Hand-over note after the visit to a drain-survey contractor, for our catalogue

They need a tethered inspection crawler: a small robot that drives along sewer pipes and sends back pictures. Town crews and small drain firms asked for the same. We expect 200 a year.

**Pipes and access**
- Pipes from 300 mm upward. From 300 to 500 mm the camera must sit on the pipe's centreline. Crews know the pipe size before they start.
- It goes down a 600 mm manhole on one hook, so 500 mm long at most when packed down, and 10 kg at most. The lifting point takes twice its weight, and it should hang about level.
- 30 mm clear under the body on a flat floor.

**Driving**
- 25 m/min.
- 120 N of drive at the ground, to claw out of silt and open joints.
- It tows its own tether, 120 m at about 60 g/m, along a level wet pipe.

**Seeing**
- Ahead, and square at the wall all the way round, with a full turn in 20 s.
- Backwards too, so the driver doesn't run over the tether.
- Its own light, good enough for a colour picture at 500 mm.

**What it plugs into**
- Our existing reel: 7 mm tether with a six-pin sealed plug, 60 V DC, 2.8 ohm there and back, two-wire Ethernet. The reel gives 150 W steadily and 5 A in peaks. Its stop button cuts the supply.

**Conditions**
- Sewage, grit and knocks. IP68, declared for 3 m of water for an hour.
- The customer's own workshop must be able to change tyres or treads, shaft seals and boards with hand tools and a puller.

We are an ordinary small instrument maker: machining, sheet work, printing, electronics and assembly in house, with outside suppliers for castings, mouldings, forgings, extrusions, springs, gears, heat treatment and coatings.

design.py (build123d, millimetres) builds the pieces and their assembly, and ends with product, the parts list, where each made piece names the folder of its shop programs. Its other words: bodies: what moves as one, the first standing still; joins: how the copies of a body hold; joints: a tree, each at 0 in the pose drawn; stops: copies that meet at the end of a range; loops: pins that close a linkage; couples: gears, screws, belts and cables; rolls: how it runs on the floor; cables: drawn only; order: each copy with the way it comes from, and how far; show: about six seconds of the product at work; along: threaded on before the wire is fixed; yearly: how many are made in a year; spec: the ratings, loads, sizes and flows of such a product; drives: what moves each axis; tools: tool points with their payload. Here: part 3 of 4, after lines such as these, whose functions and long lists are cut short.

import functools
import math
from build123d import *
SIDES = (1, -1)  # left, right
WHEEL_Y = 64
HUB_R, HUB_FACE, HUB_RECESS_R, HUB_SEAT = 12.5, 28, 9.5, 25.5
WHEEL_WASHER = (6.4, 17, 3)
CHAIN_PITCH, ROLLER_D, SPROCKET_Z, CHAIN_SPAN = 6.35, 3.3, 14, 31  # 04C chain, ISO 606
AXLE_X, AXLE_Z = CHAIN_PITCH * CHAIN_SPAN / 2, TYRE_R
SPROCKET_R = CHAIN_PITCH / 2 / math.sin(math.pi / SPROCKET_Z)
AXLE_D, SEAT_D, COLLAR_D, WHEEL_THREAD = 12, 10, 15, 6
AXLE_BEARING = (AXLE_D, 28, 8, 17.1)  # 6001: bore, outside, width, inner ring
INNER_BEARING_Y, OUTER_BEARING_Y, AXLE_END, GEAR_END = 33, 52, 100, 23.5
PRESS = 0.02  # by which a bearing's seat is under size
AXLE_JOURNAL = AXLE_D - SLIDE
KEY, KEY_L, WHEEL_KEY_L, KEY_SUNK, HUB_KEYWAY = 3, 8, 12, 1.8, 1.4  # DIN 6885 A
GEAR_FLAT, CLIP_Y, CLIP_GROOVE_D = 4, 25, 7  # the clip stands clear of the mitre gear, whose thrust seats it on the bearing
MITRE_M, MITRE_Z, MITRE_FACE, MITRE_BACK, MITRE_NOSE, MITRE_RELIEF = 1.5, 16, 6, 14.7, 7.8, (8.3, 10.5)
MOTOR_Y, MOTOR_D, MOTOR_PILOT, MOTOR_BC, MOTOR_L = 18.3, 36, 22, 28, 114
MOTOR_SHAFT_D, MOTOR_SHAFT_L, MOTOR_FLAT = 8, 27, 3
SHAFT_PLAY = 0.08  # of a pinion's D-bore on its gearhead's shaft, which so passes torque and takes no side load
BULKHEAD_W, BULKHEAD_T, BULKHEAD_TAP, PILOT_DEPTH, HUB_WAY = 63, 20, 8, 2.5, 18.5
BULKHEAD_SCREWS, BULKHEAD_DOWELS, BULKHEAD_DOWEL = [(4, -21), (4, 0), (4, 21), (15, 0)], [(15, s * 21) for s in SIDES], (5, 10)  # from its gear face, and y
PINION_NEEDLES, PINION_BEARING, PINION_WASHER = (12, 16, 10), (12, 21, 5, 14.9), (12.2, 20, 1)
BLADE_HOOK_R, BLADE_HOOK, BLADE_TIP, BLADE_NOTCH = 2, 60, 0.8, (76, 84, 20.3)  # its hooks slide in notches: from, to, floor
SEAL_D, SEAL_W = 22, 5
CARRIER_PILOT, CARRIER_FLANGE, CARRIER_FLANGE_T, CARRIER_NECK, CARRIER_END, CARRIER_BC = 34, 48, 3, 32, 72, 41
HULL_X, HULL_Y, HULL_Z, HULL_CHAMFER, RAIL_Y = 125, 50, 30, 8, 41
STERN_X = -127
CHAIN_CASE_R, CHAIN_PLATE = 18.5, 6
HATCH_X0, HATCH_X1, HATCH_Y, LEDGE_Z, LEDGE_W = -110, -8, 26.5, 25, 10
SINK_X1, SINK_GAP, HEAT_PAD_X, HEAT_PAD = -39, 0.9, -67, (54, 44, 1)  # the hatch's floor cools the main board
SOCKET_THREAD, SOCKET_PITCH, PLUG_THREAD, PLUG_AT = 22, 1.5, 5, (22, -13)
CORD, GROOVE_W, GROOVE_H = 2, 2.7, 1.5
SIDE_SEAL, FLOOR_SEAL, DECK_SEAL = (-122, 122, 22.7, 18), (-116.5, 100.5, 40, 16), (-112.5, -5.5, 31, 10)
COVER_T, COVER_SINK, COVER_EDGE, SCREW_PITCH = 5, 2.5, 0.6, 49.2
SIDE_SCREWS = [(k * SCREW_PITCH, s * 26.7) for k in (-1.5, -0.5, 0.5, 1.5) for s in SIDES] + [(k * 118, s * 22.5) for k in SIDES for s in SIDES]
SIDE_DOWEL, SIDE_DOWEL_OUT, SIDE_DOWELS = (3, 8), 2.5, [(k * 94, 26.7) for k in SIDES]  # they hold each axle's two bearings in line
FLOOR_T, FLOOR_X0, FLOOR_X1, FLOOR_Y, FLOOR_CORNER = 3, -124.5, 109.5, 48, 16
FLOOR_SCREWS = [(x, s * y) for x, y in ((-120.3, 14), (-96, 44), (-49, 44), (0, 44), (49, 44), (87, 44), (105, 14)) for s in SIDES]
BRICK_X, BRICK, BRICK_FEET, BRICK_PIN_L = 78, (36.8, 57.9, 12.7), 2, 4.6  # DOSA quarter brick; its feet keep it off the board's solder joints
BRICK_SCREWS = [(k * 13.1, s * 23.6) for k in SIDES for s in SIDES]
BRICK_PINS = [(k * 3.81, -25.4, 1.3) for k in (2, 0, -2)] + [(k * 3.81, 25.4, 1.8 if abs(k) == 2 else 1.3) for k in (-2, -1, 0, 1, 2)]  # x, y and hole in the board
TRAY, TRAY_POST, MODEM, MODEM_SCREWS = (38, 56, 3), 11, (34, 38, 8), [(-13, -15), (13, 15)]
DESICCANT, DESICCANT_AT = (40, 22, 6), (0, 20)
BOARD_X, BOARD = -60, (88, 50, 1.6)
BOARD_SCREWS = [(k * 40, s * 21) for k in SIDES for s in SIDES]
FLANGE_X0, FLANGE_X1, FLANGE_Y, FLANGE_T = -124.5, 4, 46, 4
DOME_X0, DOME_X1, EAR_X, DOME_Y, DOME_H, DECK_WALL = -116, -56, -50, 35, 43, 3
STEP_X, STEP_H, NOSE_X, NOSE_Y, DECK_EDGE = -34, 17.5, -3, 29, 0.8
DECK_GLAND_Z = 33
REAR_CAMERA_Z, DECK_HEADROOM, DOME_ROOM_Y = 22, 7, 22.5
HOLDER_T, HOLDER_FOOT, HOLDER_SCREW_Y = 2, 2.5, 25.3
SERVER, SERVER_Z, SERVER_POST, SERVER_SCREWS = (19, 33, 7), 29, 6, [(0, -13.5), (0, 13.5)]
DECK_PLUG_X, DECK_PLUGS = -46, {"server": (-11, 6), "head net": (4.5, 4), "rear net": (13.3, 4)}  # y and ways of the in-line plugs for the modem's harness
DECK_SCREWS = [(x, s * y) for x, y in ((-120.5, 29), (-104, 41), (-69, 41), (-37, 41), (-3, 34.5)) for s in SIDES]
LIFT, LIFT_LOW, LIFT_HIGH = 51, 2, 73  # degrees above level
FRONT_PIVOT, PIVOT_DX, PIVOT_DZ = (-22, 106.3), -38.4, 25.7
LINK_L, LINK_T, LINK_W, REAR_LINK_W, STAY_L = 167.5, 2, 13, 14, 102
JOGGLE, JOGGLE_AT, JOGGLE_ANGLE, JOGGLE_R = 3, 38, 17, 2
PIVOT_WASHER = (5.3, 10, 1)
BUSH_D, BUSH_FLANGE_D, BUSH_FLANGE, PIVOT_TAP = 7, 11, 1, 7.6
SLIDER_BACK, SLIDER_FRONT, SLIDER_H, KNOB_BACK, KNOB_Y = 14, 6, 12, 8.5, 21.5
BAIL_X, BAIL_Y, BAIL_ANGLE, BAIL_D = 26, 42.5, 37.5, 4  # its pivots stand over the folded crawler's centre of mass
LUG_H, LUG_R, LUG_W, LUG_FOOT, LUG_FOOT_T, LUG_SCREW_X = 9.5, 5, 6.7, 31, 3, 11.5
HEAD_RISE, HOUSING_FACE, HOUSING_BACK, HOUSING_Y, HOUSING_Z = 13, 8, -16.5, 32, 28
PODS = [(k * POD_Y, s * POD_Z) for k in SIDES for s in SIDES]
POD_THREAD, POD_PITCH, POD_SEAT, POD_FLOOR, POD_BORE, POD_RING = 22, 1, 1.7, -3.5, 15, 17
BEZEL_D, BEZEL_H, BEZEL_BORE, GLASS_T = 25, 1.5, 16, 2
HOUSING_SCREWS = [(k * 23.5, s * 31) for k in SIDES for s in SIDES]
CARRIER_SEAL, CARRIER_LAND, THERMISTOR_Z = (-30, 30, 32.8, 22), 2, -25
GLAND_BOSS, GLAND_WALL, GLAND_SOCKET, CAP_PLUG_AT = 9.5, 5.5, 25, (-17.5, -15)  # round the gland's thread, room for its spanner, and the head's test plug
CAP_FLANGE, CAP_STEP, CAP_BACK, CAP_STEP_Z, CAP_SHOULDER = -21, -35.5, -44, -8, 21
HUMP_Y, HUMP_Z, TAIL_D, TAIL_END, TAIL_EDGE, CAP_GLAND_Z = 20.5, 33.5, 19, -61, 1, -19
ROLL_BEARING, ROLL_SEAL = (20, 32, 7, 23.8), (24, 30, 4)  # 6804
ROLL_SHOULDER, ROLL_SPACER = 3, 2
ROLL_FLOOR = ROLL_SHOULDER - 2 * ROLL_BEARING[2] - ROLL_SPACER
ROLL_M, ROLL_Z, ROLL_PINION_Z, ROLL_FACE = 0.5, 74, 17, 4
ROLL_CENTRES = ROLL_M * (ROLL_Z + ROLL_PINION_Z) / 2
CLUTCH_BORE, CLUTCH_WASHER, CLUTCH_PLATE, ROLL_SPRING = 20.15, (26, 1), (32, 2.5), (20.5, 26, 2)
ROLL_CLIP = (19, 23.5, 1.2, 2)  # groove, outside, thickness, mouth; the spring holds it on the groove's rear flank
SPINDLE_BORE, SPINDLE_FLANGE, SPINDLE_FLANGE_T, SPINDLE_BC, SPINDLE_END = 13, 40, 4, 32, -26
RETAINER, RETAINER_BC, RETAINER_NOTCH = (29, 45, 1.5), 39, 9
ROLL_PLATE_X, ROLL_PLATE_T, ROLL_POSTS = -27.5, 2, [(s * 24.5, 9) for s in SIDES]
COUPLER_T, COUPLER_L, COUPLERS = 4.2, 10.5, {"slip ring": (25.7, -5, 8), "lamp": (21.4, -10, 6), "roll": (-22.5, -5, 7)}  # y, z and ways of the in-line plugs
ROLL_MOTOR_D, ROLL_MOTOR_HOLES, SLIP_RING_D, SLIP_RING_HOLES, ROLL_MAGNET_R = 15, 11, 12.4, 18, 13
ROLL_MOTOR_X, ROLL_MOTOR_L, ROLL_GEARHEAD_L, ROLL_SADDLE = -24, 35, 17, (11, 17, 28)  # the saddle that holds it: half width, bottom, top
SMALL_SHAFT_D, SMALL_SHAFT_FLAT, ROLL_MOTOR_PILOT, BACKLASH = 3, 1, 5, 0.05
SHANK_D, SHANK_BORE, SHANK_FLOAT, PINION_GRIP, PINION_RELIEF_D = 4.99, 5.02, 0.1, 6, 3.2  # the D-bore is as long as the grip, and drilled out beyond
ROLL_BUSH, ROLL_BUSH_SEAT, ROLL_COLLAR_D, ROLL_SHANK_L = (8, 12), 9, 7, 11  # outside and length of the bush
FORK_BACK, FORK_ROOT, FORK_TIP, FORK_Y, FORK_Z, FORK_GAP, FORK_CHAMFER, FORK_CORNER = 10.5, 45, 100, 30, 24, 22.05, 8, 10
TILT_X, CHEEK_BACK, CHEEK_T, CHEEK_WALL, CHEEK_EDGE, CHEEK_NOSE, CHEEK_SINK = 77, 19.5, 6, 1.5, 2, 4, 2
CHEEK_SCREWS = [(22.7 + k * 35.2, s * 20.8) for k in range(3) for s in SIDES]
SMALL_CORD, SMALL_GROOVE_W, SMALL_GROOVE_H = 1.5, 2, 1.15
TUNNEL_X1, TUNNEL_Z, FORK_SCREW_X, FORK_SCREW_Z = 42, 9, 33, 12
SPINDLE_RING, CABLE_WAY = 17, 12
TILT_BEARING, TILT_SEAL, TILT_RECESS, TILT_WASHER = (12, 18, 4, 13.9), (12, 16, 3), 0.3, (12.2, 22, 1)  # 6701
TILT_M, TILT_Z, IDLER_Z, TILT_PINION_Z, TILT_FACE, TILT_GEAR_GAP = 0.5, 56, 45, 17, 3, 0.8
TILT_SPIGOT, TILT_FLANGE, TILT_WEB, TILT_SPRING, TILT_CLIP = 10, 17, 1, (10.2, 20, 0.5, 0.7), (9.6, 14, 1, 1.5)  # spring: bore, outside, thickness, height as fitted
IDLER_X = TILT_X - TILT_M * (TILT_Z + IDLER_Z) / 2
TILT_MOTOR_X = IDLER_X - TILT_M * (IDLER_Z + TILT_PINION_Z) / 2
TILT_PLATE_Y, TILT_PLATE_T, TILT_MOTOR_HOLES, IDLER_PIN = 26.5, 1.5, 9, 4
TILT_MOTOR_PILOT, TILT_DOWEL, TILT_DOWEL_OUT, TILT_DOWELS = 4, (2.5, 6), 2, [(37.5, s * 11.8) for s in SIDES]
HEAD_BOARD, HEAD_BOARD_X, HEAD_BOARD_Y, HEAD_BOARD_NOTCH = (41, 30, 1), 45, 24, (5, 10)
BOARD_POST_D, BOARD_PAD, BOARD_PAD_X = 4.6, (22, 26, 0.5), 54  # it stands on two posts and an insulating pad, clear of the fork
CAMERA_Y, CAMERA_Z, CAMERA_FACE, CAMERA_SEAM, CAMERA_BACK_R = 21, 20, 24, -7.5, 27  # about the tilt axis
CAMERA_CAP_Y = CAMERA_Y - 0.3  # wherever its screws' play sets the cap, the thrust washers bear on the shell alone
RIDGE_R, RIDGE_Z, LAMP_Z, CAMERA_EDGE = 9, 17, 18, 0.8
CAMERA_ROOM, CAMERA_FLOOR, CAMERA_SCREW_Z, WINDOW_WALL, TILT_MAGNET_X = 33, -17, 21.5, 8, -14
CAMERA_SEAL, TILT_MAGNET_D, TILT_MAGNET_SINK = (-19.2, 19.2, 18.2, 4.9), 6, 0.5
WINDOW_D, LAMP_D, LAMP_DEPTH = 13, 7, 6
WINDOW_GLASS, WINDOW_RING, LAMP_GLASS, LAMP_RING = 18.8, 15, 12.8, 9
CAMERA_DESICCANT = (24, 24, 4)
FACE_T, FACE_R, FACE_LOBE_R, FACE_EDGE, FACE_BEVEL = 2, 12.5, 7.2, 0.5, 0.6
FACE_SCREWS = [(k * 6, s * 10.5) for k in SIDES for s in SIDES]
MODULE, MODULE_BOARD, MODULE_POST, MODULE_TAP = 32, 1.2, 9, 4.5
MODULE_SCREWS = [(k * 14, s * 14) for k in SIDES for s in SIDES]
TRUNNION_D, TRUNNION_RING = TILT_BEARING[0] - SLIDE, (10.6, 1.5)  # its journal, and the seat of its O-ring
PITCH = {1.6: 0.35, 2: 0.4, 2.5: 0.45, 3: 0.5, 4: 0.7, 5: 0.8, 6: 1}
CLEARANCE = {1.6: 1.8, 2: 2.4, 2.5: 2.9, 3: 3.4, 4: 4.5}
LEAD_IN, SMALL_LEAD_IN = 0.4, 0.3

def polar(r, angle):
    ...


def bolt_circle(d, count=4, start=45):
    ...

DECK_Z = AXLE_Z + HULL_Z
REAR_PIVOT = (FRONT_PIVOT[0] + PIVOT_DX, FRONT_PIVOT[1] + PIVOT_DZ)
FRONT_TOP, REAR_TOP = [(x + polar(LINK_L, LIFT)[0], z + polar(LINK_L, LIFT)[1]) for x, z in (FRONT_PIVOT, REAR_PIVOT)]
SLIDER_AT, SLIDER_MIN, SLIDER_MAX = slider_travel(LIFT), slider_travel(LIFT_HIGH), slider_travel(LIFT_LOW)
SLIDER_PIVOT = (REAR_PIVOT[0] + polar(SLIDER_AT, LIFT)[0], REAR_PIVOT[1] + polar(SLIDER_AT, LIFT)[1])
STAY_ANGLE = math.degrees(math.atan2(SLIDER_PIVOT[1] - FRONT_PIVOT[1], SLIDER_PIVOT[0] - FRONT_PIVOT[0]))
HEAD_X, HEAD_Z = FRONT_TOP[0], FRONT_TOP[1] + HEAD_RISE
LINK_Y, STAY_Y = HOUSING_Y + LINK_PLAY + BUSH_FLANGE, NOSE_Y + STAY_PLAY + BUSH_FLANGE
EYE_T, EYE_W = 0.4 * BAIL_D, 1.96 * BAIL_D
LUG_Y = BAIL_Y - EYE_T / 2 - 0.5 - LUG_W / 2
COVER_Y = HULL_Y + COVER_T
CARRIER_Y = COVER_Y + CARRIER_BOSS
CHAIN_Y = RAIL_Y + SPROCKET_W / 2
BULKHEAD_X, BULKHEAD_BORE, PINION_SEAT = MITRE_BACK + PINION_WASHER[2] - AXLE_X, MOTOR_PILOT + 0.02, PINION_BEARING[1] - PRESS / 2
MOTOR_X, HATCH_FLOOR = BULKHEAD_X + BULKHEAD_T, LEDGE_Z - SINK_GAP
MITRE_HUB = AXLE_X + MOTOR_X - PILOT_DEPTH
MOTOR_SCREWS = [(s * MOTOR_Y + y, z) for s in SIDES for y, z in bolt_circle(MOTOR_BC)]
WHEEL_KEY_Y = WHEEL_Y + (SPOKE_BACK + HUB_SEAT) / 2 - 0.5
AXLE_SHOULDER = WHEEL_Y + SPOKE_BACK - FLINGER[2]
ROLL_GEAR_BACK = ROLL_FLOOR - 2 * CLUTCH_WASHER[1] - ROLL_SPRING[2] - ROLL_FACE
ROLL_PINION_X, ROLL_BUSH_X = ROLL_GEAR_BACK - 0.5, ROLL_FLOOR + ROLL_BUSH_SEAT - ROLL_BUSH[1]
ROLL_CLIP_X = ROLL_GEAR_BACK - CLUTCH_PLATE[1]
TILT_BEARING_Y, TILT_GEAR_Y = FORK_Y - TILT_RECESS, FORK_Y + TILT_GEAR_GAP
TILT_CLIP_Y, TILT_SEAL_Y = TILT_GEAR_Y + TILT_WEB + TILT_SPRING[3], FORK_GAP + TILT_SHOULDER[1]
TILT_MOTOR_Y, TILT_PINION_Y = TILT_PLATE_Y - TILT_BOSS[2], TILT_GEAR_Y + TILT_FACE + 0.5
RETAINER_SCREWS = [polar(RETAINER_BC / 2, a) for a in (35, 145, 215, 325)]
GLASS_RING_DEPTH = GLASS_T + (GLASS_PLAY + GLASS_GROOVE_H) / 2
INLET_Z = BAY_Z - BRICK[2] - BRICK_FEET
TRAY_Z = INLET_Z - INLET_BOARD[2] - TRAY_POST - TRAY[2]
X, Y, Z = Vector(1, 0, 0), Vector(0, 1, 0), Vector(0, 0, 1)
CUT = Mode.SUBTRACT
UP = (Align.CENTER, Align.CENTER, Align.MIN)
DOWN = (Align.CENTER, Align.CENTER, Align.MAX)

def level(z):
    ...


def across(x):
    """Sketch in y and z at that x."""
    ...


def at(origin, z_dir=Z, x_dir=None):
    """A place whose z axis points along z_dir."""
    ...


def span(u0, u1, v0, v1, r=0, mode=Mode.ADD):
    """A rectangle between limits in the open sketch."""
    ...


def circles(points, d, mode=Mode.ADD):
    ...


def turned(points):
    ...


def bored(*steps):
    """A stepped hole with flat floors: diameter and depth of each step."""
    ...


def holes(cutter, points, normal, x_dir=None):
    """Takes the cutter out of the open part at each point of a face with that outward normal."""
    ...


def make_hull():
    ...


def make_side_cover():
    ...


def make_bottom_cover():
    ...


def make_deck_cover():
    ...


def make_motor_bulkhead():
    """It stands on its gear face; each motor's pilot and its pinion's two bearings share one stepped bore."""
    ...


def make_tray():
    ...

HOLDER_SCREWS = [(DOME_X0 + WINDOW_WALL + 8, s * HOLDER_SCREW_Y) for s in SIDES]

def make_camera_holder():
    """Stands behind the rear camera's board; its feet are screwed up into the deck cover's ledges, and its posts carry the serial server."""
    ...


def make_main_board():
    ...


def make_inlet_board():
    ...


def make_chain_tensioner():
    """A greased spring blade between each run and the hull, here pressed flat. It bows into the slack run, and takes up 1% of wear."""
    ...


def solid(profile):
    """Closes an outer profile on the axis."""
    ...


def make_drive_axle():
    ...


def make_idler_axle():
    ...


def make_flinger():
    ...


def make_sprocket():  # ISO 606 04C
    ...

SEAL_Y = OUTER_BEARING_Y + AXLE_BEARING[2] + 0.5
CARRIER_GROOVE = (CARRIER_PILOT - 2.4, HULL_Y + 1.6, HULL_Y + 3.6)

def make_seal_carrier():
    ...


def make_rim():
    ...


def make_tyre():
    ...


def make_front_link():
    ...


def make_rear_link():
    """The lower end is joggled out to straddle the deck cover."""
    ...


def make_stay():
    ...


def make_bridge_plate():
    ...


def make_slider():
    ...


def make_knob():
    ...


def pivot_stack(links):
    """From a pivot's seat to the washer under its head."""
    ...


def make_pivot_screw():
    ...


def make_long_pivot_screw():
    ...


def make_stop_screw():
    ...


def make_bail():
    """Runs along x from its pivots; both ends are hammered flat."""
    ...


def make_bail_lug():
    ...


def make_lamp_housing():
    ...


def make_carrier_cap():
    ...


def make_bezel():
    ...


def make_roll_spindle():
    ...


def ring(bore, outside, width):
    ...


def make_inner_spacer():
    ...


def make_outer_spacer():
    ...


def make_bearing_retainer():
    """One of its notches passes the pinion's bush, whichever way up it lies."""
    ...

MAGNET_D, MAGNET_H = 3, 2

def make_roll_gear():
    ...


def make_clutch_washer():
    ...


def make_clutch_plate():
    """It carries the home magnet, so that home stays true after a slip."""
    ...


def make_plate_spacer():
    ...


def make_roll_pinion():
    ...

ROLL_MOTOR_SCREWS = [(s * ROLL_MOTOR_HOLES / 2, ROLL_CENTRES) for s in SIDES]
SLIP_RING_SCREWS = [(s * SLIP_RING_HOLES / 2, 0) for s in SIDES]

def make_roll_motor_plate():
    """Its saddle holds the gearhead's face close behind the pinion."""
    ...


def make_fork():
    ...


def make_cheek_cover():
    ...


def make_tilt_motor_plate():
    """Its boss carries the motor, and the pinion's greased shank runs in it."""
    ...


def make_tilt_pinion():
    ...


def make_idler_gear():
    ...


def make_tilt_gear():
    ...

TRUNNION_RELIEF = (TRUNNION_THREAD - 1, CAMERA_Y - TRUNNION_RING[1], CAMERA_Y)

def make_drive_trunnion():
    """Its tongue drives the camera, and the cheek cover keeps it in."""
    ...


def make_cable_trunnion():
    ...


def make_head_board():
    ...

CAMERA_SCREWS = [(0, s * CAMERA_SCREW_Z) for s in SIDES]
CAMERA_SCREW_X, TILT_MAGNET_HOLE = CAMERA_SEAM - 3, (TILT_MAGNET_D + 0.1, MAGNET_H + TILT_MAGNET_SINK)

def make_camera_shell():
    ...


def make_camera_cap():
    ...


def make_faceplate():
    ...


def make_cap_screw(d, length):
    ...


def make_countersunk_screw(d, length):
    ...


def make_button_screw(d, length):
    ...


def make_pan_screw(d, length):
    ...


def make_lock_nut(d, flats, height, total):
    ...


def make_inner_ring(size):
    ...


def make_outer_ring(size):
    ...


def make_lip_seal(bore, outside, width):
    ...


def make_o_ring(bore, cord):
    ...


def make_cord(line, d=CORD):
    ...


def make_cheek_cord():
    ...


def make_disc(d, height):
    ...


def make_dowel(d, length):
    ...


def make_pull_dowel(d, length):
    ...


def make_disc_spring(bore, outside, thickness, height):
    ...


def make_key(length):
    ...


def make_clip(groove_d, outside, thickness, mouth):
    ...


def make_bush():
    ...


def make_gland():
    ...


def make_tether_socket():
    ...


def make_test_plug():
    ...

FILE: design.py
def mitre_gear(bore, flat, sides, back):
    """Straight teeth, with the cone's apex at the origin and a gap on +x."""
    cone = MITRE_M * MITRE_Z / 2 * math.sqrt(2)
    toe = 1 - MITRE_FACE / cone
    point = lambda h, k=1: (k * (cone + h) / math.sqrt(2), k * (cone - h) / math.sqrt(2))
    root, tip = -1.25 * MITRE_M, MITRE_M
    base, involute = cone * math.cos(math.radians(20)), lambda a: math.tan(a) - a

    def flank(h, s, k):
        gap = (math.pi * MITRE_M / 2 + 0.2) / (2 * cone) - involute(math.radians(20)) + involute(math.acos(min(base / (cone + h), 1)))
        r, z = point((cone + h) * math.cos(gap) - cone, k)
        return (r, s * k * (cone + h) * math.sin(gap), z)

    with BuildPart() as gear:
        revolve(solid([(6.3, MITRE_NOSE), (6.3, point(root, toe)[1]), point(root, toe), point(tip, toe), point(tip), point(root - 1.2), *back]), Axis.Z)
        heights = (root, -0.6 * MITRE_M, 0, 0.6 * MITRE_M, 1.2 * MITRE_M)
        ends = [Face(Wire.make_polygon([flank(h, 1, k) for h in heights] + [flank(h, -1, k) for h in heights[::-1]])) for k in (toe - 0.02, 1.05)]
        gap = loft(ends, ruled=True, mode=Mode.PRIVATE)
        with PolarLocations(0, MITRE_Z):
            add(gap, mode=CUT)
        with BuildSketch():
            Circle(bore / 2)
            with Locations(*[(s * (flat + bore / 2), 0) for s in sides]):
                Rectangle(bore, bore, mode=CUT)
        extrude(amount=MITRE_HUB, mode=CUT)
    return gear.part


def make_axle_mitre():
    return mitre_gear(SEAT_D, GEAR_FLAT + 0.02, SIDES, [(8.2, MITRE_BACK - 0.5), (8.2, MITRE_BACK)])


def make_motor_mitre():
    """Its hard hub, 12 g6, is the needles' inner race; it slides by hand into the ball bearing behind them, and over the gearhead's flat."""
    hub = (PINION_BEARING[0] - PRESS) / 2
    with BuildPart() as gear:
        add(mitre_gear(MOTOR_SHAFT_D + SHAFT_PLAY, MOTOR_FLAT + SHAFT_PLAY / 2, [1], [(9, MITRE_BACK), (hub, MITRE_BACK), (hub, MITRE_HUB - LEAD_IN), (hub - LEAD_IN, MITRE_HUB)]))
        holes(bored(MITRE_RELIEF), [(0, 0, MITRE_HUB)], Z)
    return gear.part


def make_chain():
    """Two rows of plates, as wide as the pins, with their rollers, round both sprockets."""
    rollers = [(CHAIN_PITCH * k - AXLE_X, s * SPROCKET_R) for k in range(1, CHAIN_SPAN) for s in SIDES]
    rollers += [(s * (AXLE_X + x), y) for s in SIDES for x, y in (polar(SPROCKET_R, 90 - 360 * k / SPROCKET_Z) for k in range(SPROCKET_Z // 2 + 1))]
    with BuildPart() as chain:
        with BuildSketch(level(1.6), level(-3.95)):
            SlotCenterToCenter(2 * AXLE_X, 2 * SPROCKET_R + CHAIN_PLATE)
            SlotCenterToCenter(2 * AXLE_X, 2 * SPROCKET_R - CHAIN_PLATE, mode=CUT)
        extrude(amount=2.35)
        with BuildSketch():
            circles(rollers, ROLLER_D)
        extrude(amount=1.6, both=True)
    return chain.part


def make_drive_motor():
    r = MOTOR_D / 2
    with BuildPart() as motor:
        revolve(solid([(r - 3, -MOTOR_L), (r - 2, 1 - MOTOR_L), (r - 2, 12 - MOTOR_L), (r - 0.2, 12 - MOTOR_L), (r - 0.2, -45), (r, -45), (r, 0), (MOTOR_PILOT / 2, 0), (MOTOR_PILOT / 2, 2)]), Axis.Z)
        holes(bored((MOTOR_SHAFT_D + 0.04, 12)), [(0, 0, 2)], Z)
        holes(bored((3, 8)), [(x, y, 0) for x, y in bolt_circle(MOTOR_BC)], Z)
    return motor.part


def motor_shaft(d, length, inside, flat=None):
    with BuildPart() as shaft:
        revolve(solid([(d / 2, -inside), (d / 2, length - 0.3), (d / 2 - 0.3, length)]), Axis.Z)
        if flat:
            with BuildSketch(across(flat)):
                span(-d, d, max(length - 15, 2), length)
            extrude(amount=d, mode=CUT)
    return shaft.part


def make_roll_motor():
    r, pilot = ROLL_MOTOR_D / 2, ROLL_MOTOR_PILOT / 2 - 0.01
    with BuildPart() as motor:
        revolve(solid([(r - 0.6, -ROLL_MOTOR_L), (r - 0.1, 0.5 - ROLL_MOTOR_L), (r - 0.1, -ROLL_GEARHEAD_L), (r, -ROLL_GEARHEAD_L), (r, 0), (pilot, 0), (pilot, 1.5)]), Axis.Z)
        holes(bored((SMALL_SHAFT_D + 0.04, 6.5)), [(0, 0, 1.5)], Z)
        holes(bored((2, 4)), [(x, 0, 0) for x, _ in ROLL_MOTOR_SCREWS], Z)
    return motor.part


def make_tilt_motor():
    with BuildPart() as motor:
        Box(10, 12, 9, align=DOWN)
        with BuildSketch(level(-9)):
            Circle(6)
            Rectangle(10, 12, mode=Mode.INTERSECT)
        extrude(amount=-15)
        revolve(solid([(4.5, -28), (4.5, -24), (TILT_MOTOR_PILOT / 2, -24), (TILT_MOTOR_PILOT / 2, 0.7)]), Axis.Z)
        holes(bored((SMALL_SHAFT_D + 0.04, 4.7)), [(0, 0, 0.7)], Z)
        holes(bored((1.6, 2.5)), [(0, s * TILT_MOTOR_HOLES / 2, 0) for s in SIDES], Z)
    return motor.part


SLIP_RING_L, SLIP_RING_FLANGE, SLIP_ROTOR_D = 19.5, 1.8, 5


def make_slip_ring():
    with BuildPart() as capsule:
        with BuildSketch():
            SlotOverall(SLIP_RING_HOLES + 6, SLIP_RING_D + 2)
            circles(SLIP_RING_SCREWS, CLEARANCE[2], CUT)
        extrude(amount=-SLIP_RING_FLANGE)
        Cylinder(SLIP_RING_D / 2, SLIP_RING_L, align=UP)
        holes(bored((SLIP_ROTOR_D + 0.06, 15)), [(0, 0, SLIP_RING_L)], Z)
    return capsule.part


def make_camera_module(post_hole):
    """Its posts stand on z = 0 and its lens looks along +z."""
    with BuildPart() as module:
        with BuildSketch(level(-MODULE_POST)):
            RectangleRounded(MODULE, MODULE, 3)
        extrude(amount=-MODULE_BOARD)
        with Locations(*MODULE_SCREWS):
            Cylinder(1.75, MODULE_POST, align=DOWN)
        with Locations((0, 0, -MODULE_POST)):
            Box(16, 16, 7, align=UP)
            Box(20, 14, 3.7, align=DOWN)
            Cylinder(6, MODULE_POST + 4, align=UP)
        holes(bored((8, 0.6)), [(0, 0, 4)], Z)
        holes(bored((post_hole, MODULE_POST + MODULE_BOARD)), [(x, y, 0) for x, y in MODULE_SCREWS], Z)
    return module.part


def make_led(d, emitter):
    with BuildPart() as led:
        revolve(solid([(d / 2, 0), (d / 2, 1.6), (emitter / 2, 1.6), (emitter / 2, 2.2), (emitter / 4, 3)]), Axis.Z)
    return led.part


def make_reflector():
    return turned([(3.5, 0), (5, 0), (7.3, 2.9), (7.3, 3.4), (6.6, 3.4)])


def make_unit(size, points, hole):
    """A potted module with fixing holes."""
    with BuildPart() as unit:
        with BuildSketch():
            RectangleRounded(*size[:2], 1)
            if points:
                circles(points, hole, CUT)
        extrude(amount=size[2])
    return unit.part


def make_converter():
    with BuildPart() as brick:
        with Locations((0, 0, -BRICK[2] - BRICK_FEET)):
            add(make_unit(BRICK, BRICK_SCREWS, 3.2))
        with Locations(*[(x, y, -BRICK_FEET) for x, y in BRICK_SCREWS]):
            add(ring(3.2, 6, BRICK_FEET))
        for x, y, hole in BRICK_PINS:
            with Locations((x, y, -BRICK_FEET)):
                Cylinder(hole / 2 - 0.15, BRICK_PIN_L, align=UP)
    return brick.part


def make_card(size, screws):
    """A bought board with its parts between its fixing holes."""
    with BuildPart() as card:
        add(make_unit((*size[:2], 1.6), [(x, -y) for x, y in screws], 2.4))
        Box(size[0] - 4, size[1] - 14, size[2], align=UP)
    return card.part


def coupler_width(ways):
    return 1.25 * ways + 2.7


def make_coupler(ways):
    """A keyed wire-to-wire plug in its socket, standing on edge."""
    with BuildPart() as pair:
        with BuildSketch():
            span(-COUPLER_T / 2, COUPLER_T / 2, 1.5 - COUPLER_L / 2, COUPLER_L / 2)
        extrude(amount=coupler_width(ways))
        with Locations((0, 0, 0.5)):
            Box(COUPLER_T - 1, COUPLER_L, coupler_width(ways) - 1, align=UP)
    return pair.part


# ---------------------------------------------------------------- places
HULL = Location((0, 0, AXLE_Z))
HEAD = Location((HEAD_X, 0, HEAD_Z))
CAMERA = HEAD * Location((TILT_X, 0, 0))
FACES = [CAMERA * at((CAMERA_FACE, 0, 0), X), at((DOME_X0, 0, DECK_Z + REAR_CAMERA_Z), -X, Z)]  # front camera, and the rear one
WHEELS = [("left rear", -1, 1, 0), ("right rear", -1, -1, 4), ("left front", 1, 1, 10), ("right front", 1, -1, 1)]  # end, side, sprocket teeth turned


def slanted(angle):
    return Vector(polar(1, angle)[0], 0, polar(1, angle)[1])


def key_angle(teeth):
    return 90 + teeth * 360 / SPROCKET_Z


AXLES = [at((k * AXLE_X, 0, AXLE_Z), s * Y, slanted(key_angle(n))) for _, k, s, n in WHEELS]
CARRIERS = [at((k * AXLE_X, 0, AXLE_Z), s * Y) for _, k, s, _ in WHEELS]
MITRE_TURNS = [Vector(0, s * polar(1, key_angle(n) + 180 / MITRE_Z)[0], polar(1, key_angle(n) + 180 / MITRE_Z)[1]) for _, _, s, n in WHEELS[:2]]
MOTOR_MITRES = [at((-AXLE_X, s * MOTOR_Y, AXLE_Z), X, turn) for s, turn in zip(SIDES, MITRE_TURNS)]
ARM = at((REAR_PIVOT[0], 0, REAR_PIVOT[1]), slanted(LIFT + 90), slanted(LIFT))
SLIDER = ARM * Location((SLIDER_AT, 0, 0))
BAIL_Z = DECK_Z + LUG_H
BAIL = at((BAIL_X, 0, BAIL_Z), slanted(90 - BAIL_ANGLE), slanted(180 - BAIL_ANGLE))
SERVER_X = DOME_X0 + WINDOW_WALL + MODULE_POST + MODULE_BOARD + HOLDER_T + SERVER_POST
DECK_PLUG_Z = HULL_Z + STEP_H - DECK_WALL - COUPLER_T / 2
PIVOTS = [(REAR_PIVOT, DOME_Y, 1), (FRONT_TOP, HOUSING_Y, 1), (REAR_TOP, HOUSING_Y, 1), (FRONT_PIVOT, NOSE_Y, 2), (SLIDER_PIVOT, NOSE_Y, 2)]  # with its seat's y, and how many links it holds


def carrier_plug(name):
    """An in-line plug, on edge on the roll motor's plate."""
    y, z, ways = COUPLERS[name]
    return HEAD * at((ROLL_PLATE_X, y, z), X) * make_coupler(ways)


def deck_plug(name):
    """An in-line plug, flat under the deck's step."""
    y, ways = DECK_PLUGS[name]
    return HULL * at((DECK_PLUG_X, y - coupler_width(ways) / 2, DECK_PLUG_Z), Y, Z) * make_coupler(ways)


def pivot(point, y, s, angle=0):
    """On a pivot's axis at that distance from the middle, looking outward."""
    return at((point[0], s * y, point[1]), s * Y, slanted(angle))


def up(z):
    return Location((0, 0, z))


FLIP = Location((0, 0, 0), (180, 0, 0))

if __name__ == "__main__":
    cap, sunk = functools.cache(make_cap_screw), functools.cache(make_countersunk_screw)
    button, pan, o_ring, disc = functools.cache(make_button_screw), functools.cache(make_pan_screw), functools.cache(make_o_ring), functools.cache(make_disc)
    once = functools.cache(lambda make, *sizes: make(*sizes))
    assembly = Compound(children=[
        HULL * make_hull(),  # Hull-1
        *[HULL * at((0, s * HULL_Y, 0), s * Y) * once(make_side_cover) for s in SIDES],  # Side cover
        *[HULL * at((0, s * (HULL_Y - GROOVE_H / 2), 0), s * Y) * once(make_cord, SIDE_SEAL) for s in SIDES],  # Side seal
        *[HULL * at((x, s * (HULL_Y + SIDE_DOWEL_OUT), z), -s * Y) * once(make_dowel, *SIDE_DOWEL) for s in SIDES for x, z in SIDE_DOWELS],  # Side dowel
        *[HULL * at((x, s * (COVER_Y - COVER_SINK), z), s * Y) * cap(3, 8) for s in SIDES for x, z in SIDE_SCREWS],  # Side screw
        HULL * up(FLOOR_T - HULL_Z) * FLIP * make_bottom_cover(),  # Bottom cover-1
        HULL * up(FLOOR_T - HULL_Z + GROOVE_H / 2) * make_cord(FLOOR_SEAL),  # Bottom seal-1
        *[HULL * at((x, y, -HULL_Z), -Z) * sunk(3, 8) for x, y in FLOOR_SCREWS],  # Bottom screw
        up(DECK_Z) * make_deck_cover(),  # Deck cover-1
        up(DECK_Z - GROOVE_H / 2) * make_cord(DECK_SEAL),  # Deck seal-1
        *[at((x, y, DECK_Z + FLANGE_T)) * sunk(3, 10) for x, y in DECK_SCREWS],  # Deck screw
        HULL * at((STERN_X, 0, 0), -X) * make_tether_socket(),  # Tether socket-1
        *[place * once(make_test_plug) for place in (HULL * at((STERN_X, *PLUG_AT), -X), HEAD * at((CAP_STEP, *CAP_PLUG_AT), -X))],  # Test plug
        HULL * at((BOARD_X, 0, LEDGE_Z)) * make_main_board(),  # Main board-1
        HULL * at((HEAT_PAD_X, 0, HATCH_FLOOR)) * make_unit(HEAT_PAD, [], 0),  # Heat pad-1
        *[HULL * at((BOARD_X + x, y, LEDGE_Z + BOARD[2])) * button(3, 6) for x, y in BOARD_SCREWS],  # Board screw
        HULL * at((BRICK_X, 0, INLET_Z), -Z) * make_converter(),  # Converter-1
        HULL * at((BRICK_X, 0, INLET_Z), -Z) * make_inlet_board(),  # Inlet board-1
        HULL * at((BRICK_X, 0, TRAY_Z)) * make_tray(),  # Tray-1
        *[HULL * at((BRICK_X + x, y, TRAY_Z + TRAY[2])) * once(ring, 3.2, 6, TRAY_POST) for x, y in BRICK_SCREWS],  # Tray spacer
        *[HULL * at((BRICK_X + x, y, TRAY_Z), -Z) * cap(3, 35) for x, y in BRICK_SCREWS],  # Tray screw
        HULL * at((*DESICCANT_AT, FLOOR_T - HULL_Z)) * make_unit(DESICCANT, [], 0),  # Desiccant-1
        HULL * at((BRICK_X, 0, TRAY_Z), -Z, X) * make_card(MODEM, MODEM_SCREWS),  # Modem-1
        *[HULL * at((BRICK_X + x, y, TRAY_Z - 1.6), -Z) * pan(2, 4) for x, y in MODEM_SCREWS],  # Modem screw
        HULL * at((BULKHEAD_X, 0, 0), X) * make_motor_bulkhead(),  # Motor bulkhead-1
        *[HULL * at((BULKHEAD_X + x, y, HATCH_FLOOR)) * sunk(4, 12) for x, y in BULKHEAD_SCREWS],  # Bulkhead screw
        *[HULL * at((BULKHEAD_X + x, y, HATCH_FLOOR), -Z) * once(make_pull_dowel, *BULKHEAD_DOWEL) for x, y in BULKHEAD_DOWELS],  # Bulkhead dowel
        *[HULL * at((MOTOR_X, s * MOTOR_Y, 0), -X) * once(make_drive_motor) for s in SIDES],  # Drive motor
        *[HULL * at((MOTOR_X, s * MOTOR_Y, 0), -X, turn) * once(motor_shaft, MOTOR_SHAFT_D, MOTOR_SHAFT_L, 10, MOTOR_FLAT) for s, turn in zip(SIDES, MITRE_TURNS)],  # Drive motor shaft
        *[HULL * at((BULKHEAD_X, y, z), -X) * button(3, 25) for y, z in MOTOR_SCREWS],  # Motor screw
        *[place * once(make_motor_mitre) for place in MOTOR_MITRES],  # Motor mitre gear
        *[place * up(MITRE_BACK) * once(ring, *PINION_WASHER) for place in MOTOR_MITRES],  # Pinion washer
        *[HULL * at((BULKHEAD_X, s * MOTOR_Y, 0), X) * once(ring, PINION_NEEDLES[0] + PRESS, *PINION_NEEDLES[1:]) for s in SIDES],  # Needle bearing
        *[HULL * at((MOTOR_X - PILOT_DEPTH, s * MOTOR_Y, 0), -X) * once(make_inner_ring, PINION_BEARING) for s in SIDES],  # Pinion bearing inner
        *[HULL * at((MOTOR_X - PILOT_DEPTH, s * MOTOR_Y, 0), -X) * once(make_outer_ring, PINION_BEARING) for s in SIDES],  # Pinion bearing outer
        *[place * once(make_drive_axle) for place in AXLES[:2]],  # Drive axle
        *[place * once(make_idler_axle) for place in AXLES[2:]],  # Idler axle
        *[place * up(MOTOR_Y) * once(make_axle_mitre) for place in AXLES[:2]],  # Axle mitre gear
        *[HULL * at((-AXLE_X, s * (CLIP_Y + 0.05), 0), s * Y, Z) * once(make_clip, CLIP_GROOVE_D, 14, 0.9, 5.84) for s in SIDES],  # Mitre clip
        *[place * up(y) * once(make_inner_ring, AXLE_BEARING) for y in (INNER_BEARING_Y, OUTER_BEARING_Y) for place in AXLES],  # Axle bearing inner
        *[place * up(y) * once(make_outer_ring, AXLE_BEARING) for y in (INNER_BEARING_Y, OUTER_BEARING_Y) for place in AXLES],  # Axle bearing outer
        *[place * up(RAIL_Y) * once(make_sprocket) for place in AXLES],  # Sprocket
        *[place * at((AXLE_D / 2 - KEY_SUNK, 0, CHAIN_Y), X, Z) * once(make_key, KEY_L) for place in AXLES],  # Key
        *[place * at((SEAT_D / 2 - KEY_SUNK, 0, WHEEL_KEY_Y), X, Z) * once(make_key, WHEEL_KEY_L) for place in AXLES],  # Wheel key
        *[HULL * at((0, s * CHAIN_Y, 0), s * Y) * once(make_chain) for s in SIDES],  # Chain
        *[HULL * at((0, s * CHAIN_Y, k * BLADE_NOTCH[2]), -k * Z) * once(make_chain_tensioner) for s in SIDES for k in SIDES],  # Chain tensioner
        *[place * once(make_seal_carrier) for place in CARRIERS],  # Seal carrier
        *[place * up(CARRIER_GROOVE[1] + 1) * o_ring(31.3, 1.5) for place in CARRIERS],  # Carrier O-ring
        *[place * up(SEAL_Y + k * SEAL_W) * once(make_lip_seal, AXLE_JOURNAL, SEAL_D, SEAL_W) for k in (1, 0) for place in CARRIERS],  # Axle seal
        *[place * at((x, y, CARRIER_Y + CARRIER_FLANGE_T)) * cap(3, 8) for place in CARRIERS for x, y in bolt_circle(CARRIER_BC)],  # Carrier screw
        *[place * up(AXLE_SHOULDER) * once(make_flinger) for place in AXLES],  # Flinger
        *[place * up(WHEEL_Y) * once(make_rim) for place in AXLES],  # Rim
        *[place * up(WHEEL_Y) * once(make_tyre) for place in AXLES],  # Tyre
        *[place * up(WHEEL_Y + HUB_SEAT) * once(ring, *WHEEL_WASHER) for place in AXLES],  # Wheel washer
        *[place * up(WHEEL_Y + HUB_SEAT + WHEEL_WASHER[2]) * once(make_lock_nut, 6, 10, 5.2, 7) for place in AXLES],  # Wheel nut
        *[at((FRONT_PIVOT[0], s * LINK_Y + (s + 1) * LINK_T / 2, FRONT_PIVOT[1]), -Y, slanted(LIFT)) * once(make_front_link) for s in SIDES],  # Front link
        *[pivot(REAR_PIVOT, LINK_Y, s, LIFT) * once(make_rear_link) for s in SIDES],  # Rear link
        ARM * up(REAR_LINK_W / 2) * make_bridge_plate(),  # Bridge plate-1
        *[pivot(FRONT_PIVOT, STAY_Y, s, STAY_ANGLE) * once(make_stay) for s in SIDES],  # Stay
        SLIDER * make_slider(),  # Slider-1
        *[SLIDER * at((-KNOB_BACK, s * KNOB_Y, REAR_LINK_W / 2 + LINK_T)) * once(make_knob) for s in SIDES],  # Knob
        *[pivot(point, y - BUSH_FLANGE, s) * once(make_bush) for point, y in ((FRONT_PIVOT, LINK_Y), (FRONT_TOP, LINK_Y), (REAR_PIVOT, LINK_Y + JOGGLE), (REAR_TOP, LINK_Y), (FRONT_PIVOT, STAY_Y), (SLIDER_PIVOT, STAY_Y)) for s in SIDES],  # Bush
        *[pivot(REAR_PIVOT, DOME_Y, s, 40) * once(make_stop_screw) for s in SIDES],  # Stop screw
        *[pivot(point, HOUSING_Y, s, 40) * once(make_pivot_screw) for point in (FRONT_TOP, REAR_TOP) for s in SIDES],  # Pivot screw
        *[pivot(point, NOSE_Y, s, 40) * once(make_long_pivot_screw) for point in (FRONT_PIVOT, SLIDER_PIVOT) for s in SIDES],  # Long pivot screw
        *[pivot(point, y + pivot_stack(links), s) * once(ring, *PIVOT_WASHER) for point, y, links in PIVOTS for s in SIDES],  # Pivot washer
        *[pivot(SLIDER_PIVOT, STAY_Y + LINK_T, s) * once(ring, *PIVOT_WASHER) for s in SIDES],  # Slider washer
        BAIL * make_bail(),  # Bail-1
        *[at((BAIL_X, s * LUG_Y, DECK_Z)) * once(make_bail_lug) for s in SIDES],  # Bail lug
        *[at((BAIL_X + k * LUG_SCREW_X, s * LUG_Y, DECK_Z + LUG_FOOT_T)) * cap(3, 8) for s in SIDES for k in SIDES],  # Lug screw
        *[at((BAIL_X, s * (LUG_Y - LUG_W / 2), BAIL_Z), -s * Y) * cap(4, 16) for s in SIDES],  # Bail bolt
        *[at((BAIL_X, s * (LUG_Y + LUG_W / 2), BAIL_Z), s * Y) * once(ring, 4.3, 9, 0.5) for s in SIDES],  # Wave washer
        *[at((BAIL_X, s * (BAIL_Y + EYE_T / 2), BAIL_Z), s * Y) * once(ring, 4.3, 9, 0.8) for s in SIDES],  # Bail washer
        *[at((BAIL_X, s * (BAIL_Y + EYE_T / 2 + 0.8), BAIL_Z), s * Y) * once(make_lock_nut, 4, 7, 3.2, 5) for s in SIDES],  # Bail nut
        *[place * once(make_gland) for place in (at((DOME_X1, 0, DECK_Z + DECK_GLAND_Z), X), HEAD * at((CAP_STEP, 0, CAP_GLAND_Z), -X))],  # Gland
        HEAD * make_lamp_housing(),  # Lamp housing-1
        HEAD * make_carrier_cap(),  # Carrier cap-1
        HEAD * at((HOUSING_BACK + SMALL_GROOVE_H / 2, 0, 0), X) * make_cord(CARRIER_SEAL, SMALL_CORD),  # Cap seal-1

        *[HEAD * at((CAP_FLANGE, y, z), -X) * cap(2.5, 10) for y, z in HOUSING_SCREWS],  # Cap screw
        *[HEAD * at((POD_FLOOR, y, z), X) * once(make_led, 12, 6) for y, z in PODS],  # Main LED
        *[HEAD * at((POD_FLOOR + 1.6, y, z), X) * once(make_reflector) for y, z in PODS],  # Reflector
        *[HEAD * at((POD_SEAT - SMALL_GROOVE_H / 2, y, z), X) * o_ring(POD_RING, SMALL_CORD) for y, z in PODS],  # Pod O-ring
        *[HEAD * at((POD_SEAT, y, z), X) * disc(POD_THREAD - 1.3, GLASS_T) for y, z in PODS],  # Pod glass
        *[HEAD * at((HOUSING_FACE, y, z), X, Vector(0, *polar(1, 75))) * once(make_bezel) for y, z in PODS],  # Bezel
        HEAD * at((HOUSING_FACE - ROLL_SEAL[2], 0, 0), X) * make_lip_seal(*ROLL_SEAL),  # Roll seal-1
        *[HEAD * at((x, 0, 0), X) * once(make_inner_ring, ROLL_BEARING) for x in (ROLL_SHOULDER - ROLL_BEARING[2], ROLL_FLOOR)],  # Roll bearing inner
        *[HEAD * at((x, 0, 0), X) * once(make_outer_ring, ROLL_BEARING) for x in (ROLL_SHOULDER - ROLL_BEARING[2], ROLL_FLOOR)],  # Roll bearing outer
        HEAD * at((ROLL_FLOOR + ROLL_BEARING[2], 0, 0), X) * make_inner_spacer(),  # Inner spacer-1
        HEAD * at((ROLL_FLOOR + ROLL_BEARING[2], 0, 0), X) * make_outer_spacer(),  # Outer spacer-1
        HEAD * at((ROLL_FLOOR, 0, 0), -X) * make_bearing_retainer(),  # Bearing retainer-1
        *[HEAD * at((ROLL_FLOOR - RETAINER[2], y, z), -X) * button(2.5, 6) for y, z in RETAINER_SCREWS],  # Retainer screw
        HEAD * at((0, 0, 0), X, Z) * make_roll_spindle(),  # Roll spindle-1
        *[HEAD * at((FORK_BACK, y, z), -X) * sunk(3, 10) for y, z in bolt_circle(SPINDLE_BC)],  # Spindle screw
        HEAD * at((FORK_BACK + SPINDLE_FLANGE_T + SMALL_GROOVE_H / 2, 0, 0), X) * o_ring(SPINDLE_RING, SMALL_CORD),  # Spindle O-ring-1
        HEAD * at((ROLL_GEAR_BACK, 0, 0), X, Z) * make_roll_gear(),  # Roll gear-1
        *[HEAD * at((x, 0, 0), X, Z) * once(make_clutch_washer) for x in (ROLL_FLOOR - CLUTCH_WASHER[1], ROLL_GEAR_BACK + ROLL_FACE)],  # Clutch washer
        HEAD * at((ROLL_FLOOR - CLUTCH_WASHER[1], 0, 0), -X) * ring(*ROLL_SPRING),  # Roll clutch spring-1
        HEAD * at((ROLL_CLIP_X, 0, 0), X, Z) * make_clutch_plate(),  # Clutch plate-1
        HEAD * at((ROLL_CLIP_X, 0, 0), -X) * make_clip(*ROLL_CLIP),  # Spindle circlip-1
        HEAD * at((ROLL_CLIP_X, -ROLL_MAGNET_R, 0), X) * disc(MAGNET_D, MAGNET_H),  # Roll magnet-1
        CAMERA * at((TILT_MAGNET_X, CAMERA_CAP_Y - TILT_MAGNET_SINK, 0), -Y) * disc(TILT_MAGNET_D, MAGNET_H),  # Tilt magnet-1
        HEAD * at((ROLL_PLATE_X - ROLL_PLATE_T, 0, 0), X) * make_roll_motor_plate(),  # Roll motor plate-1
        *[HEAD * at((ROLL_FLOOR, y, z), -X) * once(make_plate_spacer) for y, z in ROLL_POSTS],  # Plate spacer
        *[HEAD * at((ROLL_PLATE_X - ROLL_PLATE_T, y, z), -X) * cap(2.5, 25) for y, z in ROLL_POSTS],  # Plate screw
        HEAD * at((ROLL_PLATE_X, -ROLL_MAGNET_R - 0.5, 0), X) * make_unit((3, 4, 1.5), [], 0),  # Home switch-1
        HEAD * at((ROLL_FLOOR, 0, THERMISTOR_Z), -X) * make_unit((5, 3, 1.5), [], 0),  # Lamp thermistor-1
        carrier_plug("slip ring"),  # Slip ring plug-1
        carrier_plug("lamp"),  # Lamp plug-1
        carrier_plug("roll"),  # Roll plug-1
        HEAD * at((ROLL_MOTOR_X, 0, ROLL_CENTRES), X) * make_roll_motor(),  # Roll motor-1
        HEAD * at((ROLL_MOTOR_X, 0, ROLL_CENTRES), X, Z) * motor_shaft(SMALL_SHAFT_D, 10, 5, SMALL_SHAFT_FLAT),  # Roll motor shaft-1
        *[HEAD * at((ROLL_MOTOR_X + ROLL_PLATE_T, y, z), X) * sunk(2, 5) for y, z in ROLL_MOTOR_SCREWS],  # Roll motor screw
        HEAD * at((ROLL_PINION_X, 0, ROLL_CENTRES), X, Z) * make_roll_pinion(),  # Roll pinion-1
        HEAD * at((ROLL_BUSH_X, 0, ROLL_CENTRES), X) * ring(SHANK_BORE, ROLL_BUSH[0] + PRESS, ROLL_BUSH[1]),  # Pinion bush-1
        HEAD * at((ROLL_PLATE_X - ROLL_PLATE_T, 0, 0), X) * make_slip_ring(),  # Slip ring-1
        HEAD * at((ROLL_PLATE_X - ROLL_PLATE_T + SLIP_RING_L, 0, 0), X) * motor_shaft(SLIP_ROTOR_D, 5, 15),  # Slip ring rotor-1
        HEAD * at((ROLL_PLATE_X - ROLL_PLATE_T + SLIP_RING_L + 0.5, 0, 0), X) * make_clip(SLIP_ROTOR_D - 0.3, SPINDLE_BORE + 0.4, 4, 0.6),  # Rotor grommet-1
        *[HEAD * at((ROLL_PLATE_X - ROLL_PLATE_T - SLIP_RING_FLANGE, y, z), -X) * pan(2, 4) for y, z in SLIP_RING_SCREWS],  # Slip ring screw
        HEAD * make_fork(),  # Fork-1
        *[HEAD * at((0, s * FORK_Y, 0), s * Y) * once(make_cheek_cover) for s in SIDES],  # Cheek cover
        *[HEAD * at((0, s * (FORK_Y + SMALL_GROOVE_H / 2), 0), s * Y) * once(make_cheek_cord) for s in SIDES],  # Cheek seal
        *[HEAD * at((x, s * (FORK_Y + CHEEK_T - CHEEK_SINK), z), s * Y) * cap(2, 8) for s in SIDES for x, z in CHEEK_SCREWS],  # Cheek screw
        HEAD * at((0, -TILT_PLATE_Y, 0), -Y) * make_tilt_motor_plate(),  # Tilt motor plate-1
        *[HEAD * at((x, -TILT_PLATE_Y - TILT_DOWEL_OUT, z), Y) * once(make_dowel, *TILT_DOWEL) for x, z in TILT_DOWELS],  # Tilt dowel
        HEAD * at((TILT_MOTOR_X, -TILT_MOTOR_Y, 0), -Y) * make_tilt_motor(),  # Tilt motor-1
        HEAD * at((TILT_MOTOR_X, -TILT_MOTOR_Y, 0), -Y) * motor_shaft(SMALL_SHAFT_D, 10, 4, SMALL_SHAFT_FLAT),  # Tilt motor shaft-1
        *[HEAD * at((TILT_MOTOR_X, -TILT_PLATE_Y - TILT_PLATE_T, s * TILT_MOTOR_HOLES / 2), -Y) * cap(1.6, 12) for s in SIDES],  # Tilt motor screw
        *[HEAD * at((FORK_SCREW_X, s * y, k * FORK_SCREW_Z), s * Y) * pan(2, 5) for s, y in ((1, HEAD_BOARD_Y + HEAD_BOARD[2]), (-1, TILT_PLATE_Y + TILT_PLATE_T)) for k in SIDES],  # Fork screw
        HEAD * at((TILT_MOTOR_X, -TILT_PINION_Y, 0), Y) * make_tilt_pinion(),  # Tilt pinion-1
        HEAD * at((IDLER_X, 4.2 - FORK_Y, 0), -Y) * disc(IDLER_PIN, 8),  # Idler pin-1
        HEAD * at((IDLER_X, -0.1 - FORK_Y, 0), -Y) * make_idler_gear(),  # Idler gear-1
        CAMERA * at((0, -TILT_GEAR_Y, 0), -Y, slanted(180 / TILT_Z)) * make_tilt_gear(),  # Tilt gear-1
        CAMERA * at((0, -TILT_GEAR_Y - TILT_WEB, 0), -Y) * make_disc_spring(*TILT_SPRING),  # Tilt clutch spring-1
        CAMERA * at((0, -TILT_CLIP_Y, 0), -Y) * make_clip(*TILT_CLIP),  # Tilt circlip-1
        HEAD * at((HEAD_BOARD_X, HEAD_BOARD_Y, 0), Y) * make_head_board(),  # Head board-1
        HEAD * at((BOARD_PAD_X, HEAD_BOARD_Y, 0), -Y) * make_unit(BOARD_PAD, [], 0),  # Board pad-1
        *[CAMERA * at((0, s * (TILT_SEAL_Y + TILT_SEAL[2]), 0), -s * Y) * once(make_lip_seal, TRUNNION_D, *TILT_SEAL[1:]) for s in SIDES],  # Tilt seal
        *[CAMERA * at((0, s * TILT_BEARING_Y, 0), -s * Y) * once(make_inner_ring, TILT_BEARING) for s in SIDES],  # Tilt bearing inner
        *[CAMERA * at((0, s * TILT_BEARING_Y, 0), -s * Y) * once(make_outer_ring, TILT_BEARING) for s in SIDES],  # Tilt bearing outer
        *[CAMERA * at((0, s * CAMERA_Y, 0), s * Y) * once(ring, *TILT_WASHER) for s in SIDES],  # Tilt washer
        CAMERA * at((0, 0, 0), Y) * make_cable_trunnion(),  # Cable trunnion-1
        CAMERA * at((0, 0, 0), -Y) * make_drive_trunnion(),  # Drive trunnion-1
        CAMERA * make_camera_shell(),  # Camera shell-1
        CAMERA * make_camera_cap(),  # Camera cap-1
        CAMERA * at((CAMERA_FLOOR, 0, 0), X) * make_unit(CAMERA_DESICCANT, [], 0),  # Head desiccant-1
        CAMERA * at((CAMERA_SEAM + SMALL_GROOVE_H / 2, 0, 0), X) * make_cord(CAMERA_SEAL, SMALL_CORD),  # Camera seal-1
        *[CAMERA * at((0, s * (CAMERA_Y - TRUNNION_RING[1] / 2), 0), s * Y) * o_ring(TRUNNION_RELIEF[0], 1) for s in SIDES],  # Trunnion O-ring
        *[CAMERA * at((CAMERA_SCREW_X, y, z), -X) * cap(2.5, 8) for y, z in CAMERA_SCREWS],  # Camera screw
        FACES[0] * up(-WINDOW_WALL) * make_camera_module(2.2),  # Front camera-1
        *[FACES[0] * at((x, y, -WINDOW_WALL - MODULE_POST - MODULE_BOARD), -Z) * cap(2, 14) for x, y in MODULE_SCREWS],  # Front camera screw
        FACES[1] * up(-WINDOW_WALL) * make_camera_module(2),  # Rear camera-1
        up(DECK_Z) * make_camera_holder(),  # Camera holder-1
        *[FACES[1] * at((x, y, -WINDOW_WALL - MODULE_POST - MODULE_BOARD - HOLDER_T), -Z) * pan(2, 8) for x, y in MODULE_SCREWS],  # Rear camera screw
        *[at((x, y, DECK_Z + DECK_HEADROOM - HOLDER_FOOT), -Z) * button(2.5, 6) for x, y in HOLDER_SCREWS],  # Holder screw
        at((SERVER_X, 0, DECK_Z + SERVER_Z), X, Z) * make_card(SERVER, SERVER_SCREWS),  # Serial server-1
        *[at((SERVER_X + 1.6, y, DECK_Z + SERVER_Z + z), X) * pan(2.2, 7) for z, y in SERVER_SCREWS],  # Server screw
        deck_plug("server"),  # Server plug-1
        deck_plug("head net"),  # Head net plug-1
        deck_plug("rear net"),  # Rear net plug-1
        *[place * once(make_faceplate) for place in FACES],  # Faceplate
        *[place * at((x, y, FACE_T)) * sunk(2, 6) for place in FACES for x, y in FACE_SCREWS],  # Face screw
        *[place * up(-GLASS_T) * disc(WINDOW_GLASS, GLASS_T) for place in FACES],  # Window glass
        *[place * up(-GLASS_RING_DEPTH) * o_ring(WINDOW_RING, SMALL_CORD) for place in FACES],  # Window O-ring
        *[place * at((0, s * LAMP_Z, -LAMP_DEPTH)) * once(make_led, LAMP_D - 0.4, 3.4) for place in FACES for s in SIDES],  # Small LED
        *[place * at((0, s * LAMP_Z, -GLASS_T)) * disc(LAMP_GLASS, GLASS_T) for place in FACES for s in SIDES],  # Lamp glass
        *[place * at((0, s * LAMP_Z, -GLASS_RING_DEPTH)) * o_ring(LAMP_RING, SMALL_CORD) for place in FACES for s in SIDES],  # Lamp O-ring
    ])


# ---------------------------------------------------------------- the product
ALUMINIUM, SHEET, BAR, BRASS = "aluminium 6061-T6", "stainless steel 304", "stainless steel 316", "brass C360"
SHAFT, SPRING, PINION = "stainless steel 420", "stainless spring steel 301", "stainless steel 303"
GREY, BRIGHT, STEEL, BLACK = "#a19e97 anodised aluminium", "aluminium", "stainless steel", "black rubber"
# The bail is spring wire: twice the crawler's weight on the hook gives 430 MPa at its point. It is lowered folded, with a hand on the tether to keep it level.
MADE = [
    (ALUMINIUM, GREY, "Hull, Side cover, Bottom cover, Deck cover, Lamp housing, Carrier cap, Fork, Cheek cover"),
    (ALUMINIUM, BRIGHT, "Rim, Motor bulkhead, Roll motor plate, Tray, Slider, Bail lug, Bezel"),
    (SHEET, STEEL, "Front link, Rear link, Bridge plate, Stay, Bearing retainer, Clutch washer, Clutch plate"),
    (SPRING, STEEL, "Bail, Chain tensioner"),
    (SHAFT, STEEL, "Drive axle, Idler axle, Flinger"),
    (BAR, STEEL, "Seal carrier, Knob, Pivot screw, Long pivot screw, Stop screw, Roll spindle, Inner spacer, Outer spacer, Drive trunnion, Cable trunnion, Camera shell, Camera cap, Faceplate"),
    (PINION, STEEL, "Roll pinion, Tilt pinion"),
    (BRASS, "brass", "Roll gear, Tilt gear, Idler gear, Tilt motor plate, Plate spacer"),
    ("steel C45", "blackened steel", "Sprocket"),
    ("rubber NR", BLACK, "Tyre"),
    ("PA12", "white plastic", "Camera holder"),
    ("FR4", "green plastic", "Main board, Head board, Inlet board"),
]
STAINLESS_PARTS = {
    "ISO4762 M3x8": "Side screw, Carrier screw, Lug screw", "ISO4762 M3x35": "Tray screw", "ISO4762 M4x16": "Bail bolt", "ISO4762 M2.5x10": "Cap screw", "ISO4762 M2.5x8": "Camera screw", "ISO4762 M2.5x25": "Plate screw",
    "ISO4762 M2x8": "Cheek screw", "ISO4762 M2x14": "Front camera screw", "ISO10642 M3x8": "Bottom screw", "ISO10642 M3x10": "Deck screw, Spindle screw", "ISO10642 M4x12": "Bulkhead screw",
    "ISO10642 M2x5": "Roll motor screw", "ISO10642 M2x6": "Face screw", "ISO7380 M3x6": "Board screw", "ISO7380 M3x25": "Motor screw",
    "ISO7380 M2.5x6": "Retainer screw, Holder screw", "ISO7045 M2x4": "Slip ring screw, Modem screw", "ISO7045 M2x5": "Fork screw", "ISO4762 M1.6x12": "Tilt motor screw", "ISO7045 M2x8": "Rear camera screw",
    "ISO2338 3x8": "Side dowel", "ISO2338 2.5x6": "Tilt dowel", "ISO7040 M6": "Wheel nut", "ISO10511 M4": "Bail nut", "ISO7089 M4": "Bail washer", "ISO7089 M5": "Pivot washer, Slider washer",
    "DIN137 M4": "Wave washer", "DIN6799 7": "Mitre clip", "ISO2338 4x8": "Idler pin", "thick washer DIN 7349 6.4 x 17 x 3": "Wheel washer", "pull dowel DIN 7979 5 x 10": "Bulkhead dowel",
    "BEARING 6001": "Axle bearing inner, Axle bearing outer", "BEARING 6804": "Roll bearing inner, Roll bearing outer", "BEARING 6801": "Pinion bearing inner, Pinion bearing outer",
    "ball bearing 6701, 12 x 18 x 4": "Tilt bearing inner, Tilt bearing outer",
}
NITRILE_PARTS = {
    "ORING 31.3x1.5": "Carrier O-ring", "ORING 17x1.5": "Pod O-ring, Spindle O-ring", "ORING 15x1.5": "Window O-ring", "ORING 9x1.5": "Lamp O-ring", "ORING 9x1": "Trunnion O-ring",
    "O-ring NBR 172 x 2": "Side seal", "O-ring NBR 178 x 2": "Bottom seal", "O-ring NBR 100 x 2": "Deck seal", "O-ring NBR 60 x 1.5": "Cheek seal", "O-ring NBR 43 x 1.5": "Camera seal", "O-ring NBR 66 x 1.5": "Cap seal",
    "shaft seal NBR 12 x 22 x 5": "Axle seal", "shaft seal NBR 24 x 30 x 4": "Roll seal", "shaft seal NBR 12 x 16 x 3": "Tilt seal", "slit rubber grommet 5 x 13 x 4": "Rotor grommet",
}


def listed(names):
    return names.split(", ")


def unit(name, material, finish, grams=None, **more):
    return {"bought": name, "material": material, "finish": finish, **({"grams": grams} if grams else {}), **more}


def thread(d, pitch, start, end, male=False):
    return {"male": male, "d": d, "pitch": pitch, "from": list(start), "to": list(end)}


def tapped_holes(d, points, depth):
    return [thread(d, PITCH[d], (x, y, 0), (x, y, -depth)) for x, y in points]


DRIVE_MOTOR = "DC motor 36 mm, 24 V 50 W, with 46:1 gearhead and Hall encoder"
ROLL_MOTOR = "DC motor 15 mm, 12 V 0.6 W, with encoder and 231:1 planetary gearhead for 0.3 N m, 0.45 peak"
TILT_MOTOR = "DC motor N20, 12 V 0.6 W, with encoder and 380:1 steel gearhead for 0.1 N m, 0.25 peak"
SLIP_RING, CAMERA_MODULE = "capsule slip ring 12.4 mm, 12 ways, 2 A", "2 MP network camera module 32 x 32 with M12 lens, 12 V 1.5 W"
pieces = {name: {"folder": name.lower().replace(" ", "_"), "material": material, "finish": finish} for material, finish, names in MADE for name in listed(names)}
pieces |= {name: unit(size, SHEET, STEEL) for size, names in STAINLESS_PARTS.items() for name in listed(names)}
pieces |= {name: unit(size, "rubber NBR", BLACK) for size, names in NITRILE_PARTS.items() for name in listed(names)}
pieces |= {
    "Drive motor": unit(DRIVE_MOTOR, "steel", "zinc steel", 585, threads=tapped_holes(3, bolt_circle(MOTOR_BC), 8)),
    "Drive motor shaft": unit(DRIVE_MOTOR, "steel", "steel"),
